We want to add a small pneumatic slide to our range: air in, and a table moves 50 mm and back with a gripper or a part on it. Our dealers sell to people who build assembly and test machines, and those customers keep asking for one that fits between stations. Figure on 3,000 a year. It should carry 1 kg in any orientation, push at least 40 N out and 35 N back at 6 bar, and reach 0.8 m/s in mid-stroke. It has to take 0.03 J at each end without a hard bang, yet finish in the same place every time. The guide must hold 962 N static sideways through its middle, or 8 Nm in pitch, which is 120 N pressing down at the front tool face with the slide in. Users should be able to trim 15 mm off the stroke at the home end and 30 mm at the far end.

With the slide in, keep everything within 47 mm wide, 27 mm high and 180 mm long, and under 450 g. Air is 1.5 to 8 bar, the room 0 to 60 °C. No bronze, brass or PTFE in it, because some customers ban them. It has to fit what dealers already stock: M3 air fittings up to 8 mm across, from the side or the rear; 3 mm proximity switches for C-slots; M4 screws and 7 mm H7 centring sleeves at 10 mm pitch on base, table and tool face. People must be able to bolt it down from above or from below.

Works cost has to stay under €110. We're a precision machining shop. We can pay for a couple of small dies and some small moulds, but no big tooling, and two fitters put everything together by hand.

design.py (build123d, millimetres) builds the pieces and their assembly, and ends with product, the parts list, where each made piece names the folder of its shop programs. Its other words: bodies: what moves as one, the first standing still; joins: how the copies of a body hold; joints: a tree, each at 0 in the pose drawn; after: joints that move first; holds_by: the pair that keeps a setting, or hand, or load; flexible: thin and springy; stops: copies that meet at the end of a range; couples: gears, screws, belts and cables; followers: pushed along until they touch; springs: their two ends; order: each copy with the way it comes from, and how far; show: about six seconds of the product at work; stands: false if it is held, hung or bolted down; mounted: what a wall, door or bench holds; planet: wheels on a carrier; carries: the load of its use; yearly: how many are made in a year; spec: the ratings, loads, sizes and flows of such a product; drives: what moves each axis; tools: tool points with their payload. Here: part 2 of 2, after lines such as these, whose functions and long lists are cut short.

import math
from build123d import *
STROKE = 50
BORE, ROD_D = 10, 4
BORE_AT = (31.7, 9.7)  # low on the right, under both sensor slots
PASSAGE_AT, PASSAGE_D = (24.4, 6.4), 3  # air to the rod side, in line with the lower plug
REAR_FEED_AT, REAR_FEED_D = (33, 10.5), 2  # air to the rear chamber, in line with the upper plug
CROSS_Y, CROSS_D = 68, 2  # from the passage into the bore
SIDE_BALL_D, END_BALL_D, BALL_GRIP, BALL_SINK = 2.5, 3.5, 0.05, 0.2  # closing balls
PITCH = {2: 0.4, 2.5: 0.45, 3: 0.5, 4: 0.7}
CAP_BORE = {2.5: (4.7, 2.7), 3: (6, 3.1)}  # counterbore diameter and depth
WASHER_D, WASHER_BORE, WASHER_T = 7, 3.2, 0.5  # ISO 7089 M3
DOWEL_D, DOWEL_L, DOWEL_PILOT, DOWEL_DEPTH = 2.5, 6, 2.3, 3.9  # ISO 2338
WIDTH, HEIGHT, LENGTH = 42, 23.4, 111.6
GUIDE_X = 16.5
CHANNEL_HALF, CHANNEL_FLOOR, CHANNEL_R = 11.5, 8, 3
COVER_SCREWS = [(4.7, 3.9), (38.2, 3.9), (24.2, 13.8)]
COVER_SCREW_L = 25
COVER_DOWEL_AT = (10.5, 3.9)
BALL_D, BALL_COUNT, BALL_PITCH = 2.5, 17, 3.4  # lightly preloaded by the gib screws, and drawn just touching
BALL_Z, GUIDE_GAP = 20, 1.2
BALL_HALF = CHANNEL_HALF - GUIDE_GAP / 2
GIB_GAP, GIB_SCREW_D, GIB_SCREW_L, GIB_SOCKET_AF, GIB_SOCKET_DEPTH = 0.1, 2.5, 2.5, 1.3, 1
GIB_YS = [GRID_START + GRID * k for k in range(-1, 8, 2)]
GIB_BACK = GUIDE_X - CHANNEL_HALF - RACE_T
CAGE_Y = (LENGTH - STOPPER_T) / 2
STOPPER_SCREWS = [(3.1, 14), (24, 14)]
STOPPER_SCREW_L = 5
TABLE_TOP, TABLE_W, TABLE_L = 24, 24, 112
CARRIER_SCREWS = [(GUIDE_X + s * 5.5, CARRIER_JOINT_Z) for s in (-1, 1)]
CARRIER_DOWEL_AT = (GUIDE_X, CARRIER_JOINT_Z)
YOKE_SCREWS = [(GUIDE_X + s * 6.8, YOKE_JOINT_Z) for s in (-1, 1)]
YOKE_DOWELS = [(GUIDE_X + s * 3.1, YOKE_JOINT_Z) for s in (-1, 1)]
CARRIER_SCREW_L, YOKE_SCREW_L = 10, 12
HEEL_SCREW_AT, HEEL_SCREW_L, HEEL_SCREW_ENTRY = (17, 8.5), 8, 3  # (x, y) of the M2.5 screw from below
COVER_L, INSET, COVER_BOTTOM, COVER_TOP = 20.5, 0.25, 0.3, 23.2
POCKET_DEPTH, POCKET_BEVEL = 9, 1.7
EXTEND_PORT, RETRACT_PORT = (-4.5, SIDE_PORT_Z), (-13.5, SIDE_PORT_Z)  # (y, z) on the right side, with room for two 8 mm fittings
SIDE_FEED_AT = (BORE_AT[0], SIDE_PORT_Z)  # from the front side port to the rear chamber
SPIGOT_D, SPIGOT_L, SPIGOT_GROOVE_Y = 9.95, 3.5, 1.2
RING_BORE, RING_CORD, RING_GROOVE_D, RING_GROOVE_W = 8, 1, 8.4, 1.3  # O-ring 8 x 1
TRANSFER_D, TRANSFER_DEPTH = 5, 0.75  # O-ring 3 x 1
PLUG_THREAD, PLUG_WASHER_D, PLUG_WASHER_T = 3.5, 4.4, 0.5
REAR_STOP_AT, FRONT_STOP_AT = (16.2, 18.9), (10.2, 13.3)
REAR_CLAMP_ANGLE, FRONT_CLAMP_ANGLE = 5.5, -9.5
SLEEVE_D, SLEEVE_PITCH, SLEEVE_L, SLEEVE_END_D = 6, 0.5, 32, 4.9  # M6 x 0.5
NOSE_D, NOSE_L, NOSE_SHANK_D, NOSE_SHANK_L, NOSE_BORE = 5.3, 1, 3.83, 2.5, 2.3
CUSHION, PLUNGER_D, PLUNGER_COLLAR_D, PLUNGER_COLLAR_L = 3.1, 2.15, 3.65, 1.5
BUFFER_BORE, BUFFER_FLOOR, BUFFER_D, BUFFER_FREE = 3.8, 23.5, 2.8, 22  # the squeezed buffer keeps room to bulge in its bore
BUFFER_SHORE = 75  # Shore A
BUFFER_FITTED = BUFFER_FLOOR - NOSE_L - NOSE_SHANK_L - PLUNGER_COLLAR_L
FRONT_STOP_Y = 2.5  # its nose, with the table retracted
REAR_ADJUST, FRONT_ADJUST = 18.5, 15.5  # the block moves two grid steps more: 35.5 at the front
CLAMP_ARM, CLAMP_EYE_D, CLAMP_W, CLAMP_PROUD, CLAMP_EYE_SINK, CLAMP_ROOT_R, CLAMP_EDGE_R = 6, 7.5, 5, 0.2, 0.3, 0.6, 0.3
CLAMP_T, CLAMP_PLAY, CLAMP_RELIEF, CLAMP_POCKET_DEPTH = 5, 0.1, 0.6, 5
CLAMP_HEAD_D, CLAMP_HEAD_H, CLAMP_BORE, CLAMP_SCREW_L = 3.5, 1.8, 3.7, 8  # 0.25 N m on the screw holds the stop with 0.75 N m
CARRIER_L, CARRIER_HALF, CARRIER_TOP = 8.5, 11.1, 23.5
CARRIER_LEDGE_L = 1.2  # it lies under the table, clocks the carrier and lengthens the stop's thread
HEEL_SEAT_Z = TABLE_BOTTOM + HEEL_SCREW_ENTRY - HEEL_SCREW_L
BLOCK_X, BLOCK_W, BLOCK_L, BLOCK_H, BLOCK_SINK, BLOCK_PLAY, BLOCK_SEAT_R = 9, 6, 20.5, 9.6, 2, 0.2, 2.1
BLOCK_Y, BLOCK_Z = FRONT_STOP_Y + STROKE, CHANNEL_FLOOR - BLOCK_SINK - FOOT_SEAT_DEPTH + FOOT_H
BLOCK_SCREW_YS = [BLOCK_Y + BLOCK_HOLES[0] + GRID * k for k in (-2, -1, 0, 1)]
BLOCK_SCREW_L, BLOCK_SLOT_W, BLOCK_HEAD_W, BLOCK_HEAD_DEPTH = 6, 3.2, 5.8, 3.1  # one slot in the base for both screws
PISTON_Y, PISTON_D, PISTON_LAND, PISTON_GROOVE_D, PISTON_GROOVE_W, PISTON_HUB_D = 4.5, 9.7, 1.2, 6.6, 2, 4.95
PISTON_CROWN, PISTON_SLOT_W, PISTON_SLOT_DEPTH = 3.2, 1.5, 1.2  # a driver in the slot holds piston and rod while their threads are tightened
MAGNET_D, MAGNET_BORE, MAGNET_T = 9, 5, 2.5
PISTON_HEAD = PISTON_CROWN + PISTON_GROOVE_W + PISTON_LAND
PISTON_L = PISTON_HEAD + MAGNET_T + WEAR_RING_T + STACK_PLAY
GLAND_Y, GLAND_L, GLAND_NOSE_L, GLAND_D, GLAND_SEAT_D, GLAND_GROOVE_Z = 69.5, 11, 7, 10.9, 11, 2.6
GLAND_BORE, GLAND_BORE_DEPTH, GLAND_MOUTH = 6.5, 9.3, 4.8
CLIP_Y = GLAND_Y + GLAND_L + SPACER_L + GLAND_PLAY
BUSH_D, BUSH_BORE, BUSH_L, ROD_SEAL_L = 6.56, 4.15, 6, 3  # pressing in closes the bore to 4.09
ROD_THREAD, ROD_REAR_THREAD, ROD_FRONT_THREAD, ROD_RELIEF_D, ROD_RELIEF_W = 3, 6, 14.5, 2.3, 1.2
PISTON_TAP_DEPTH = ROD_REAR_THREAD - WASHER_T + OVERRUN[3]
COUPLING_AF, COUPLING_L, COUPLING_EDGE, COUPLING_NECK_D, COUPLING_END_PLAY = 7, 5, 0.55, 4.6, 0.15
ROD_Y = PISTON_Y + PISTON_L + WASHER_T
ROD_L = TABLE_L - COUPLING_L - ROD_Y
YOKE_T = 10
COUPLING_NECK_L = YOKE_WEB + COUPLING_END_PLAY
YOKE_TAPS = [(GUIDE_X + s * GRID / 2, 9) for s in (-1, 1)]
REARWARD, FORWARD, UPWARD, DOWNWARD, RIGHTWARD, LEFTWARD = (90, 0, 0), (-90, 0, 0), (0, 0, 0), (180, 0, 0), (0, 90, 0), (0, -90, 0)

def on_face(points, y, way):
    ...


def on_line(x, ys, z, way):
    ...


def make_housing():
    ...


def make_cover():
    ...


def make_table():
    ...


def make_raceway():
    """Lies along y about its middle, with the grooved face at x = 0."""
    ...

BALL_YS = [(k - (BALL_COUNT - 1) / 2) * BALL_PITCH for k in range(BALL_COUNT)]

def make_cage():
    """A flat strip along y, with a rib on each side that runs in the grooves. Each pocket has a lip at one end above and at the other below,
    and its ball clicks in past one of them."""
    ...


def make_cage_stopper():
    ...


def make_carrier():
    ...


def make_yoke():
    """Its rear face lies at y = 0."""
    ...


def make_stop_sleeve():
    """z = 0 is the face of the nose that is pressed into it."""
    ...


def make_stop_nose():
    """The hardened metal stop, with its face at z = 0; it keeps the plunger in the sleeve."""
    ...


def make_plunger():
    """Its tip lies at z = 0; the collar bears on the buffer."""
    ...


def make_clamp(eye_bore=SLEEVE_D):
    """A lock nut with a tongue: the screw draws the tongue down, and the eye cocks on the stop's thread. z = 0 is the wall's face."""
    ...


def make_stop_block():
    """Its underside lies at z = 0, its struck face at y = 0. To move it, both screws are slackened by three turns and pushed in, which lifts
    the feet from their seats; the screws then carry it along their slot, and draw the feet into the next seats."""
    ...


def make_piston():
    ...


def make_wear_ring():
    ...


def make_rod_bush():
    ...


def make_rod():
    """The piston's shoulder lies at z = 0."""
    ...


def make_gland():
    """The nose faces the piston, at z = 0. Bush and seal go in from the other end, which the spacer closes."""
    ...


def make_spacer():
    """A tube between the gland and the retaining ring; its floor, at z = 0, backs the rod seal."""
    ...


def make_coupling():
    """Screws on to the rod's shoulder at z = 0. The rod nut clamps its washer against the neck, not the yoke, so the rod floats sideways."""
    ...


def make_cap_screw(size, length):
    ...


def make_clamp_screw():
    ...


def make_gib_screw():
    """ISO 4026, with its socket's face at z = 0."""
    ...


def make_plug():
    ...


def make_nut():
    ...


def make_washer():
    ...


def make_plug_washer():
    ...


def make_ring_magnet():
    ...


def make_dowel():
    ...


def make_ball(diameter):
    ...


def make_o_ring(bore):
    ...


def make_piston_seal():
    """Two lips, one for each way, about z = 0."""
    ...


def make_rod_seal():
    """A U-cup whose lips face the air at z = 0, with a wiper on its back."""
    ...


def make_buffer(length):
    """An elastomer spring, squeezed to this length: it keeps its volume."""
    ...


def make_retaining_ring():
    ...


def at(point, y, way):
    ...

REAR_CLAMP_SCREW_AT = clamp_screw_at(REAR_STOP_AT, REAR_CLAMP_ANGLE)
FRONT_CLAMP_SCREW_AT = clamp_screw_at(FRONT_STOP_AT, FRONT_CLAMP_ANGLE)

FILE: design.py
REAR_BUFFER_Y, FRONT_BUFFER_Y = -CARRIER_L - BUFFER_FLOOR, FRONT_STOP_Y - BUFFER_FLOOR

if __name__ == "__main__":
    raceway, cage, ball, dowel = make_raceway(), make_cage(), make_ball(BALL_D), make_dowel()
    sleeve, nose, plunger, clamp, clamp_screw = make_stop_sleeve(), make_stop_nose(), make_plunger(), make_clamp(), make_clamp_screw()
    plug, plug_washer, o_ring, washer = make_plug(), make_plug_washer(), make_o_ring(RING_BORE), make_washer()
    cover_screw, block_screw, yoke_screw = (make_cap_screw(3, length) for length in (COVER_SCREW_L, BLOCK_SCREW_L, YOKE_SCREW_L))
    carrier_screw, stopper_screw, gib_screw = make_cap_screw(3, CARRIER_SCREW_L), make_cap_screw(2, STOPPER_SCREW_L), make_gib_screw()
    ports, head_sink = [PASSAGE_AT, REAR_FEED_AT], CLAMP_HEAD_H - CLAMP_PROUD
    assembly = Compound(children=[
        Location() * make_housing(),  # Housing-1
        Location((GUIDE_X - CHANNEL_HALF, CAGE_Y, BALL_Z)) * raceway,  # Raceway-1
        Location((GUIDE_X + CHANNEL_HALF, CAGE_Y, BALL_Z), (0, 0, 180)) * raceway,  # Raceway-2
        *[place * gib_screw for place in on_line(GIB_BACK - GIB_SCREW_L, GIB_YS, BALL_Z, LEFTWARD)],  # Gib screw
        Location((WIDTH - BALL_SINK - SIDE_BALL_D / 2, CROSS_Y, PASSAGE_AT[1])) * make_ball(SIDE_BALL_D),  # Side closing ball-1
        at(PASSAGE_AT, LENGTH - BALL_SINK - END_BALL_D / 2, UPWARD) * make_ball(END_BALL_D),  # End closing ball-1
        Location((BLOCK_X, BLOCK_Y, BLOCK_Z)) * make_stop_block(),  # Stop block-1
        *[place * block_screw for place in on_line(BLOCK_X, BLOCK_SCREW_YS[2:], BLOCK_HEAD_DEPTH, DOWNWARD)],  # Block screw
        at((0, 0), LENGTH, REARWARD) * make_cage_stopper(),  # Cage stopper-1
        *[place * stopper_screw for place in on_face(STOPPER_SCREWS, LENGTH, FORWARD)],  # Stopper screw
        at(BORE_AT, GLAND_Y, FORWARD) * make_gland(),  # Gland-1
        at(BORE_AT, GLAND_Y + GLAND_L - GLAND_BORE_DEPTH, FORWARD) * make_rod_bush(),  # Rod bush-1
        at(BORE_AT, GLAND_Y + GLAND_L - ROD_SEAL_L, FORWARD) * make_rod_seal(),  # Rod seal-1
        at(BORE_AT, GLAND_Y + GLAND_GROOVE_Z + RING_GROOVE_W / 2, FORWARD) * o_ring,  # Bore O-ring-1
        at(BORE_AT, GLAND_Y + GLAND_L, FORWARD) * make_spacer(),  # Spacer-1
        at(BORE_AT, CLIP_Y, FORWARD) * make_retaining_ring(),  # Retaining ring-1
        Location() * make_cover(),  # Cover-1
        at(BORE_AT, SPIGOT_GROOVE_Y + RING_GROOVE_W / 2, FORWARD) * o_ring,  # Bore O-ring-2
        at(PASSAGE_AT, -TRANSFER_DEPTH / 2, FORWARD) * make_o_ring(PASSAGE_D),  # Transfer O-ring-1
        at(COVER_DOWEL_AT, -DOWEL_L / 2, FORWARD) * dowel,  # Dowel-1
        *[place * cover_screw for place in on_face(COVER_SCREWS, CAP_BORE[3][1] - COVER_L, REARWARD)],  # Cover screw
        *[place * plug_washer for place in on_face(ports, -COVER_L, REARWARD)],  # Plug washer
        *[place * plug for place in on_face(ports, -COVER_L - PLUG_WASHER_T, REARWARD)],  # Port plug
        at(REAR_STOP_AT, -CARRIER_L, REARWARD) * sleeve,  # Stop sleeve-1
        at(REAR_STOP_AT, -CARRIER_L, REARWARD) * nose,  # Stop nose-1
        at(REAR_STOP_AT, -CARRIER_L, REARWARD) * plunger,  # Plunger-1
        at(REAR_STOP_AT, REAR_BUFFER_Y, FORWARD) * make_buffer(BUFFER_FITTED - CUSHION),  # Rear buffer-1
        at(REAR_STOP_AT, -COVER_L, (90, 0, REAR_CLAMP_ANGLE)) * clamp,  # Clamp-1
        at(REAR_CLAMP_SCREW_AT, head_sink - COVER_L, (90, 0, 30)) * clamp_screw,  # Clamp screw-1
        *[Location((GUIDE_X + s * BALL_HALF, CAGE_Y, BALL_Z), RIGHTWARD) * cage for s in (-1, 1)],  # Ball cage
        *[Location((GUIDE_X + s * BALL_HALF, CAGE_Y + y, BALL_Z)) * ball for s in (-1, 1) for y in BALL_YS],  # Ball
        Location() * make_table(),  # Table-1
        Location() * make_carrier(),  # Carrier-1
        at(CARRIER_DOWEL_AT, -DOWEL_L / 2, FORWARD) * dowel,  # Dowel-2
        *[place * carrier_screw for place in on_face(CARRIER_SCREWS, CAP_BORE[3][1] - CARRIER_L, REARWARD)],  # Carrier screw
        Location((*HEEL_SCREW_AT, HEEL_SEAT_Z), DOWNWARD) * make_cap_screw(2.5, HEEL_SCREW_L),  # Heel screw-1
        at(FRONT_STOP_AT, FRONT_STOP_Y, REARWARD) * sleeve,  # Stop sleeve-2
        at(FRONT_STOP_AT, FRONT_STOP_Y, REARWARD) * nose,  # Stop nose-2
        at(FRONT_STOP_AT, FRONT_STOP_Y + CUSHION, REARWARD) * plunger,  # Plunger-2
        at(FRONT_STOP_AT, FRONT_BUFFER_Y, FORWARD) * make_buffer(BUFFER_FITTED),  # Front buffer-1
        at(FRONT_STOP_AT, -CARRIER_L, (90, 0, FRONT_CLAMP_ANGLE)) * clamp,  # Clamp-2
        at(FRONT_CLAMP_SCREW_AT, head_sink - CARRIER_L, (90, 0, 30)) * clamp_screw,  # Clamp screw-2
        Location((0, TABLE_L, 0)) * make_yoke(),  # Yoke-1
        *[place * dowel for place in on_face(YOKE_DOWELS, TABLE_L - DOWEL_L / 2, FORWARD)],  # Dowel
        *[place * yoke_screw for place in on_face(YOKE_SCREWS, TABLE_L + YOKE_T - CAP_BORE[3][1], FORWARD)],  # Yoke screw
        at(BORE_AT, PISTON_Y, FORWARD) * make_piston(),  # Piston-1
        at(BORE_AT, PISTON_Y + PISTON_CROWN + PISTON_GROOVE_W / 2, FORWARD) * make_piston_seal(),  # Piston seal-1
        at(BORE_AT, PISTON_Y + PISTON_HEAD, FORWARD) * make_ring_magnet(),  # Ring magnet-1
        at(BORE_AT, PISTON_Y + PISTON_HEAD + MAGNET_T, FORWARD) * make_wear_ring(),  # Wear ring-1
        at(BORE_AT, PISTON_Y + PISTON_L, FORWARD) * washer,  # Washer-1
        at(BORE_AT, ROD_Y, FORWARD) * make_rod(),  # Rod-1
        at(BORE_AT, TABLE_L - COUPLING_L, FORWARD) * make_coupling(),  # Rod coupling-1
        at(BORE_AT, TABLE_L + COUPLING_NECK_L, FORWARD) * washer,  # Washer-2
        at(BORE_AT, TABLE_L + COUPLING_NECK_L + WASHER_T, FORWARD) * make_nut(),  # Rod nut-1
    ])


def copies(name, first, last):
    return [f"{name}-{k}" for k in range(first, last + 1)]


def thread(male, d, pitch, start, end):
    return {"male": male, "d": d, "pitch": pitch, "from": list(start), "to": list(end)}


def point(place, y):
    return [place[0], y, place[1]]


def put(names, way=None, travel=None):
    step = {"put": [names] if isinstance(names, str) else names}
    return step | ({"from": way, "travel": travel} if way else {})


REAR, FRONT, ABOVE, BELOW, LEFT, RIGHT = [0, -1, 0], [0, 1, 0], [0, 0, 1], [0, 0, -1], [-1, 0, 0], [1, 0, 0]
BLASTED, BRIGHT = "#d3d3d3 anodised aluminium", "stainless steel"
LEFT_BALLS, RIGHT_BALLS = copies("Ball", 1, BALL_COUNT), copies("Ball", BALL_COUNT + 1, 2 * BALL_COUNT)
BALL_ROWS = [("left", -1, LEFT_BALLS[0], "Raceway-1"), ("right", 1, RIGHT_BALLS[0], "Raceway-2")]
GIB_SCREWS = copies("Gib screw", 1, len(GIB_YS))
BUFFER = {"bought": f"elastomer spring {BUFFER_D} x {BUFFER_FREE}, HNBR {BUFFER_SHORE} Shore A", "material": "rubber NBR", "finish": "black rubber", "grams": 0.16}
BALL_TURN = math.degrees(0.5 / (BALL_D / 2 * math.sin(math.radians(45))))  # degrees for each mm of the table
RATED_BAR, MOST_BAR = 6, 8
GUIDE_LOAD, PITCH_MOMENT = 962, 8000  # N, N mm
IMPACT_ENERGY, STOP_STIFFNESS = 30, 25000  # N mm, N/mm
KNOCK = round(math.sqrt(2 * IMPACT_ENERGY * STOP_STIFFNESS), -2)  # N: the whole rated energy on the metal stop, as with a worn-out buffer
TOOL_POINT = [GUIDE_X, TABLE_L + YOKE_T, YOKE_TAPS[0][1]]


def thrust(bar):
    return round(bar / 10 * math.pi * BORE**2 / 4)


product = {
    "name": "Pneumatic mini slide, 10 mm piston, 50 mm stroke",
    "yearly": 3000,
    "pieces": {
        "Housing": {"folder": "housing", "material": "aluminium 6061-T6", "finish": "#aeacac anodised aluminium"},
        "Cover": {"folder": "cover", "material": "aluminium 6061-T6", "finish": BLASTED,
                  "threads": [thread(False, SLEEVE_D, SLEEVE_PITCH, point(REAR_STOP_AT, CLAMP_POCKET_DEPTH - COVER_L), point(REAR_STOP_AT, -POCKET_DEPTH))]},
        "Yoke": {"folder": "yoke", "material": "aluminium 6061-T6", "finish": BLASTED},
        "Table": {"folder": "table", "material": "case-hardening steel 16MnCr5", "finish": "#fbfbfb nickel"},
        "Raceway": {"folder": "raceway", "material": "bearing steel 100Cr6", "finish": "steel"},
        "Ball cage": {"folder": "ball_cage", "material": "acetal (POM)", "finish": "black plastic"},
        "Cage stopper": {"folder": "cage_stopper", "material": "stainless spring steel 301", "finish": BRIGHT},
        "Carrier": {"folder": "carrier", "material": "aluminium 7075-T6", "finish": "#8a8a88 anodised aluminium",
                    "threads": [thread(False, SLEEVE_D, SLEEVE_PITCH, point(FRONT_STOP_AT, CLAMP_POCKET_DEPTH - CARRIER_L), point(FRONT_STOP_AT, CARRIER_LEDGE_L))]},
        "Stop sleeve": {"folder": "stop_sleeve", "material": "stainless steel 420", "finish": BRIGHT,  # bar bought quenched and tempered
                        "threads": [thread(True, SLEEVE_D, SLEEVE_PITCH, (0, 0, NOSE_L), (0, 0, SLEEVE_L))]},
        "Stop nose": {"folder": "stop_nose", "material": "stainless steel 420", "finish": BRIGHT},
        "Plunger": {"folder": "plunger", "material": "acetal (POM)", "finish": "black plastic"},
        "Clamp": {"folder": "clamp", "material": "alloy steel 42CrMo4", "finish": "#c4c4c4 nickel",
                  "threads": [thread(False, SLEEVE_D, SLEEVE_PITCH, (0, 0, CLAMP_PROUD - CLAMP_T), (0, 0, -CLAMP_EYE_SINK))]},
        "Stop block": {"folder": "stop_block", "material": "case-hardening steel 16MnCr5", "finish": "blackened steel"},
        "Piston": {"folder": "piston", "material": "aluminium 6061-T6", "finish": "aluminium",
                   "threads": [thread(False, ROD_THREAD, PITCH[3], (0, 0, PISTON_L - PISTON_TAP_DEPTH), (0, 0, PISTON_L))]},
        "Wear ring": {"folder": "wear_ring", "material": "acetal (POM)", "finish": "white plastic"},
        "Rod": {"folder": "rod", "material": "stainless steel 303", "finish": BRIGHT,
                "threads": [thread(True, ROD_THREAD, PITCH[3], (0, 0, -ROD_RELIEF_W), (0, 0, -ROD_REAR_THREAD)),
                            thread(True, ROD_THREAD, PITCH[3], (0, 0, ROD_L + ROD_RELIEF_W), (0, 0, ROD_L + ROD_FRONT_THREAD))]},
        "Gland": {"folder": "gland", "material": "aluminium 6061-T6", "finish": "anodised aluminium"},
        "Spacer": {"folder": "spacer", "material": "aluminium 6061-T6", "finish": "anodised aluminium"},
        "Rod bush": {"folder": "rod_bush", "material": "acetal (POM)", "finish": "white plastic"},
        "Rod coupling": {"folder": "rod_coupling", "material": "stainless steel 303", "finish": BRIGHT,
                         "threads": [thread(False, ROD_THREAD, PITCH[3], (0, 0, 0), (0, 0, COUPLING_L + COUPLING_NECK_L))]},
        "Ball": {"bought": f"BALL {BALL_D}"},
        "Side closing ball": {"bought": f"BALL {SIDE_BALL_D}"},
        "End closing ball": {"bought": f"BALL {END_BALL_D}"},
        "Cover screw": {"bought": f"ISO4762 M3x{COVER_SCREW_L}", "finish": "zinc steel"},
        "Block screw": {"bought": f"ISO4762 M3x{BLOCK_SCREW_L}", "finish": "zinc steel"},  # with a nylon locking patch, as the user resets them; 1 N m
        "Yoke screw": {"bought": f"ISO4762 M3x{YOKE_SCREW_L}", "finish": "zinc steel"},  # class 12.9
        "Carrier screw": {"bought": f"ISO4762 M3x{CARRIER_SCREW_L}", "finish": "zinc steel"},  # class 12.9
        "Heel screw": {"bought": f"ISO4762 M2.5x{HEEL_SCREW_L}", "finish": "zinc steel"},  # class 12.9
        "Gib screw": {"bought": f"ISO4026 M{GIB_SCREW_D}x{GIB_SCREW_L}", "finish": "zinc steel"},
        "Stopper screw": {"bought": f"ISO4762 M2x{STOPPER_SCREW_L}", "finish": "zinc steel"},
        "Clamp screw": {"bought": f"small-head socket screw M2.5 x {CLAMP_SCREW_L}", "material": "steel", "finish": "zinc steel", "grams": 0.4,
                        "threads": [thread(True, 2.5, PITCH[2.5], (0, 0, 0), (0, 0, -CLAMP_SCREW_L))]},
        "Dowel": {"bought": f"ISO2338 {DOWEL_D}x{DOWEL_L}"},
        "Washer": {"bought": "ISO7089 M3"},
        "Rod nut": {"bought": "ISO10511 M3"},
        "Port plug": {"bought": "slotted hexagon blanking plug M3", "material": "steel", "finish": "#ececec zinc steel", "grams": 0.4,
                      "threads": [thread(True, 3, PITCH[3], (0, 0, 0), (0, 0, -PLUG_THREAD))]},
        "Plug washer": {"bought": "polyamide sealing washer M3, 4.4 x 3 x 0.5", "material": "PA6", "finish": "grey plastic", "grams": 0.01},
        "Bore O-ring": {"bought": f"ORING {RING_BORE}x{RING_CORD}", "material": "rubber NBR"},
        "Transfer O-ring": {"bought": f"ORING {PASSAGE_D}x{RING_CORD}", "material": "rubber NBR"},
        "Piston seal": {"bought": "double-acting pneumatic piston lip seal 10 x 6.6 x 1.6, HNBR", "material": "rubber NBR", "finish": "black rubber", "grams": 0.08},
        "Rod seal": {"bought": "pneumatic rod lip seal with wiper 4 x 6.5 x 3, HNBR", "material": "rubber NBR", "finish": "black rubber", "grams": 0.07},
        "Rear buffer": BUFFER,  # the same part as the front one, squeezed, as the air holds the table against it
        "Front buffer": BUFFER,
        "Ring magnet": {"bought": "neodymium ring magnet 9 x 5 x 2.5", "material": "neodymium", "finish": "nickel", "grams": 0.8},
        "Retaining ring": {"bought": "internal retaining ring (circlip) DIN 472 11 x 1", "material": "spring steel", "finish": "blackened steel", "grams": 0.3, "flexible": True},
    },
    "bodies": {
        "housing": ["Housing-1"],
        "table": ["Table-1", "Carrier-1", "Yoke-1", *copies("Dowel", 2, 4), *copies("Carrier screw", 1, 2), "Heel screw-1", *copies("Yoke screw", 1, 2), "Clamp-2", "Clamp screw-2",
                  "Piston-1", "Piston seal-1", "Ring magnet-1", "Wear ring-1", *copies("Washer", 1, 2), "Rod-1", "Rod coupling-1", "Rod nut-1"],
        "left cage": ["Ball cage-1", *LEFT_BALLS[1:]],
        "right cage": ["Ball cage-2", *RIGHT_BALLS[1:]],
        "rear stop": ["Stop sleeve-1", "Stop nose-1", "Rear buffer-1"],
        "front stop": ["Stop sleeve-2", "Stop nose-2", "Front buffer-1"],
        "rear plunger": ["Plunger-1"],
        "front plunger": ["Plunger-2"],
        "left ball": LEFT_BALLS[:1],
        "right ball": RIGHT_BALLS[:1],
    },
    "joins": [
        ["Raceway-1", "Housing-1", "glue"], ["Raceway-2", "Housing-1", "glue"],
        ["Piston-1", "Rod-1", "glue"],  # anaerobic thread locker, here and on the short screws that the strokes shake
        ["Rod coupling-1", "Rod-1", "glue"],
        *[[screw, "Table-1", "glue"] for screw in [*copies("Carrier screw", 1, 2), "Heel screw-1", *copies("Yoke screw", 1, 2)]],
        *[[screw, "Housing-1", "glue"] for screw in copies("Stopper screw", 1, 2) + GIB_SCREWS],
        ["Side closing ball-1", "Housing-1", "press"], ["End closing ball-1", "Housing-1", "press"],
        ["Rod bush-1", "Gland-1", "press"], ["Dowel-1", "Housing-1", "press"],
        ["Dowel-2", "Carrier-1", "press"], ["Dowel-3", "Yoke-1", "press"], ["Dowel-4", "Yoke-1", "press"],
        ["Stop nose-1", "Stop sleeve-1", "press"], ["Stop nose-2", "Stop sleeve-2", "press"],
    ],
    "joints": [
        {"name": "slide", "type": "slide", "on": "housing", "moves": "table", "at": point(BORE_AT, GLAND_Y), "axis": FRONT, "range": [0, STROKE]},
        *[{"name": f"{side} cage", "type": "slide", "on": "housing", "moves": f"{side} cage", "at": [GUIDE_X + s * BALL_HALF, CAGE_Y, BALL_Z], "axis": FRONT,
           "range": [0, STROKE / 2]} for side, s, _, _ in BALL_ROWS],
        # The stops' ranges are the rated ones; nothing ends them, and a sleeve can be screwed right out
        # A tightened clamp tilts by about a degree, and is drawn level
        {"name": "rear stop", "type": "screw", "on": "housing", "moves": "rear stop", "at": point(REAR_STOP_AT, -COVER_L), "axis": FRONT, "pitch": SLEEVE_PITCH,
         "range": [0, 360 * REAR_ADJUST / SLEEVE_PITCH], "after": {"slide": STROKE / 2}, "holds_by": ["Clamp-1", "Stop sleeve-1"]},
        # The front end sets over 35.5 mm: this thread's 15.5, and 20 more with the stop block in its other places, which is no joint here
        {"name": "front stop", "type": "screw", "on": "table", "moves": "front stop", "at": point(FRONT_STOP_AT, -CARRIER_L), "axis": FRONT, "pitch": SLEEVE_PITCH,
         "range": [0, 360 * FRONT_ADJUST / SLEEVE_PITCH], "holds_by": ["Clamp-2", "Stop sleeve-2"]},
        {"name": "rear cushion", "type": "slide", "on": "rear stop", "moves": "rear plunger", "at": point(REAR_STOP_AT, -CARRIER_L), "axis": FRONT, "range": [0, CUSHION]},
        {"name": "front cushion", "type": "slide", "on": "front stop", "moves": "front plunger", "at": point(FRONT_STOP_AT, FRONT_STOP_Y), "axis": FRONT, "range": [-CUSHION, 0]},
        *[{"name": f"{side} ball", "type": "hinge", "on": f"{side} cage", "moves": f"{side} ball", "at": [GUIDE_X + s * BALL_HALF, CAGE_Y + BALL_YS[0], BALL_Z],
           "axis": [0, 0, -s]} for side, s, _, _ in BALL_ROWS],
    ],
    # The balls roll between table and raceways, as planets do, and take the cages along at half speed
    "couples": [{"follows": f"{side} {body}", "drive": "slide", "ratio": ratio, "between": [ball, track], "friction": True, "planet": True}
                for side, _, ball, raceway in BALL_ROWS for body, ratio, track in (("cage", 0.5, raceway), ("ball", BALL_TURN, "Table-1"))],
    "followers": [{"joint": "rear cushion", "between": ["Plunger-1", "Carrier-1"], "toward": 1},
                  {"joint": "front cushion", "between": ["Plunger-2", "Stop block-1"], "toward": 1}],
    "springs": [{"copy": "Rear buffer-1", "from": ["rear stop", point(REAR_STOP_AT, REAR_BUFFER_Y)],
                 "to": ["rear plunger", point(REAR_STOP_AT, REAR_BUFFER_Y + BUFFER_FITTED - CUSHION)]},
                {"copy": "Front buffer-1", "from": ["front stop", point(FRONT_STOP_AT, FRONT_BUFFER_Y)],
                 "to": ["front plunger", point(FRONT_STOP_AT, FRONT_BUFFER_Y + BUFFER_FITTED)]}],
    "stops": [{"joint": "slide", "at": 0, "between": ["Carrier-1", "Stop nose-1"]},
              {"joint": "slide", "at": STROKE, "between": ["Stop nose-2", "Stop block-1"]},
              {"joint": "rear cushion", "at": CUSHION, "between": ["Plunger-1", "Stop nose-1"]},
              {"joint": "front cushion", "at": 0, "between": ["Plunger-2", "Stop nose-2"]}],
    # Supply: compressed air, 1.5 to 8 bar, from an outside 5/2 valve. The front side port feeds the rear chamber and extends the slide;
    # the rear side port feeds the rod side through the long passage. Nothing on the unit is electric.
    # One-way flow controls in the lines throttle the exhaust, whose back pressure balances the thrust and sets the speed.
    # The top speed is for mid-stroke: the table may reach a stop with 0.03 J, which is 0.6 m/s empty and 0.23 m/s with 1 kg.
    # The forces are those of the outward stroke; the return stroke gives 40 N at 6 bar
    "drives": [{"joint": "slide", "by": ["Housing-1", "Piston-1"], "rated": thrust(RATED_BAR), "peak": thrust(MOST_BAR), "speed": 800, "brake": False}],
    "tools": [{"on": "Yoke-1", "at": TOOL_POINT, "payload_kg": 1}],
    "order": [
        put("Housing-1"),
        put("Side closing ball-1", RIGHT, 10),
        put("End closing ball-1", FRONT, 10),
        put("Dowel-1", REAR, 10),
        {"put": ["Raceway-1"], "path": [[5, 0, 0], [0, 0, 15]]},
        {"put": ["Raceway-2"], "path": [[-5, 0, 0], [0, 0, 15]]},
        put("Stop block-1", ABOVE, 25),
        put(copies("Block screw", 1, 2), BELOW, 20),
        {"group": "gland", "steps": [put("Gland-1"), put("Rod bush-1", FRONT, 15), put("Rod seal-1", FRONT, 10), put("Bore O-ring-1", REAR, 10)]},
        put("@gland", FRONT, 55),
        put("Spacer-1", FRONT, 40),
        put("Retaining ring-1", FRONT, 15),
        {"group": "piston", "steps": [put("Piston-1"), put("Piston seal-1", REAR, 8), put("Ring magnet-1", FRONT, 10), put("Wear ring-1", FRONT, 10),
                                      put("Washer-1", FRONT, 10), put("Rod-1", FRONT, 15)]},
        put("@piston", REAR, 130),
        put("Rod coupling-1", FRONT, 20),  # this and the rod nut against a driver in the piston's slot, before the cover closes the bore
        {"group": "front stop", "steps": [put("Stop sleeve-2"), put("Front buffer-1", FRONT, 27), put("Plunger-2", FRONT, 12), put("Stop nose-2", FRONT, 12)]},
        {"group": "carrier", "steps": [put("Carrier-1"), put("Dowel-2", FRONT, 18), put("Clamp-2", REAR, 8), put("@front stop", REAR, 20),
                                       put("Clamp screw-2", REAR, 12)]},
        {"group": "table", "steps": [put("Table-1"), put("@carrier", REAR, 15), put(copies("Carrier screw", 1, 2), REAR, 40), put("Heel screw-1", BELOW, 12)]},
        put("@table", ABOVE, 20),
        {"group": "left cage", "steps": [put("Ball cage-1"), put(LEFT_BALLS, LEFT, 6)]},
        {"group": "right cage", "steps": [put("Ball cage-2"), put(RIGHT_BALLS, RIGHT, 6)]},
        put("@right cage", FRONT, 90),  # the gib is still slack, so both cages slide in freely
        put("@left cage", FRONT, 90),
        put(GIB_SCREWS, LEFT, 8),
        put("Cage stopper-1", FRONT, 15),
        put(copies("Stopper screw", 1, 2), FRONT, 12),
        {"group": "yoke", "steps": [put("Yoke-1"), put(copies("Dowel", 3, 4), REAR, 8)]},
        put("@yoke", FRONT, 18),
        put(copies("Yoke screw", 1, 2), FRONT, 20),
        put("Washer-2", FRONT, 12),
        put("Rod nut-1", FRONT, 12),
        {"group": "cover", "steps": [put("Cover-1"), put("Bore O-ring-2", FRONT, 8), put("Transfer O-ring-1", FRONT, 8)]},
        put("@cover", REAR, 40),
        put(copies("Cover screw", 1, 3), REAR, 35),
        put(copies("Plug washer", 1, 2), REAR, 25),
        put(copies("Port plug", 1, 2), REAR, 25),
        put("Clamp-1", REAR, 20),
        {"group": "rear stop", "steps": [put("Stop sleeve-1"), put("Rear buffer-1", FRONT, 27), put("Plunger-1", FRONT, 12), put("Stop nose-1", FRONT, 12)]},
        put("@rear stop", REAR, 30),
        put("Clamp screw-1", REAR, 30),
    ],
    "show": [{"move": {"slide": STROKE}, "seconds": 1.2}, {"move": {"slide": STROKE}, "seconds": 0.5}, {"move": {"slide": 0}, "seconds": 1.2},
             {"move": {"slide": 0}, "seconds": 0.5}, {"move": {"slide": STROKE}, "seconds": 0.9}, {"move": {"slide": STROKE}, "seconds": 0.5},
             {"move": {"slide": 0}, "seconds": 0.9}],
    "stands": False,
    "mounted": ["Housing-1"],
    "carries": [{"on": ["Table-1"], "newtons": GUIDE_LOAD}],
    "spec": {
        "grams": 380,
        "size": [WIDTH, None, TABLE_TOP],
        "mates": [["Cover-1", "M3"], ["Table-1", "M4"], ["Yoke-1", "M4"], ["Housing-1", "M4"]],
        "loads": [{"on": "Table-1", "newtons": GUIDE_LOAD, "way": RIGHT, "at": [GUIDE_X, CAGE_Y, BALL_Z]}, {"in": "Housing-1", "bar": MOST_BAR},
                  {"on": "Yoke-1", "newtons": round(PITCH_MOMENT / (TABLE_L + YOKE_T - CAGE_Y)), "way": BELOW, "at": TOOL_POINT},
                  {"on": "Stop block-1", "newtons": KNOCK, "way": FRONT, "at": point(FRONT_STOP_AT, BLOCK_Y)},
                  {"on": "Stop nose-2", "newtons": KNOCK, "way": REAR, "at": point(FRONT_STOP_AT, FRONT_STOP_Y)},
                  {"on": "Stop nose-1", "newtons": KNOCK, "way": REAR, "at": point(REAR_STOP_AT, -CARRIER_L)}],
        "flows": [{"of": "air", "bar": MOST_BAR, "in": [WIDTH - 1, *EXTEND_PORT], "out": point(SIDE_FEED_AT, (SPIGOT_L + PISTON_Y) / 2), "bore": 1.2},
                  {"of": "air", "bar": MOST_BAR, "in": [WIDTH - 1, *RETRACT_PORT], "out": [BORE_AT[0], CROSS_Y, PASSAGE_AT[1]], "bore": 1.2}],
    },
}
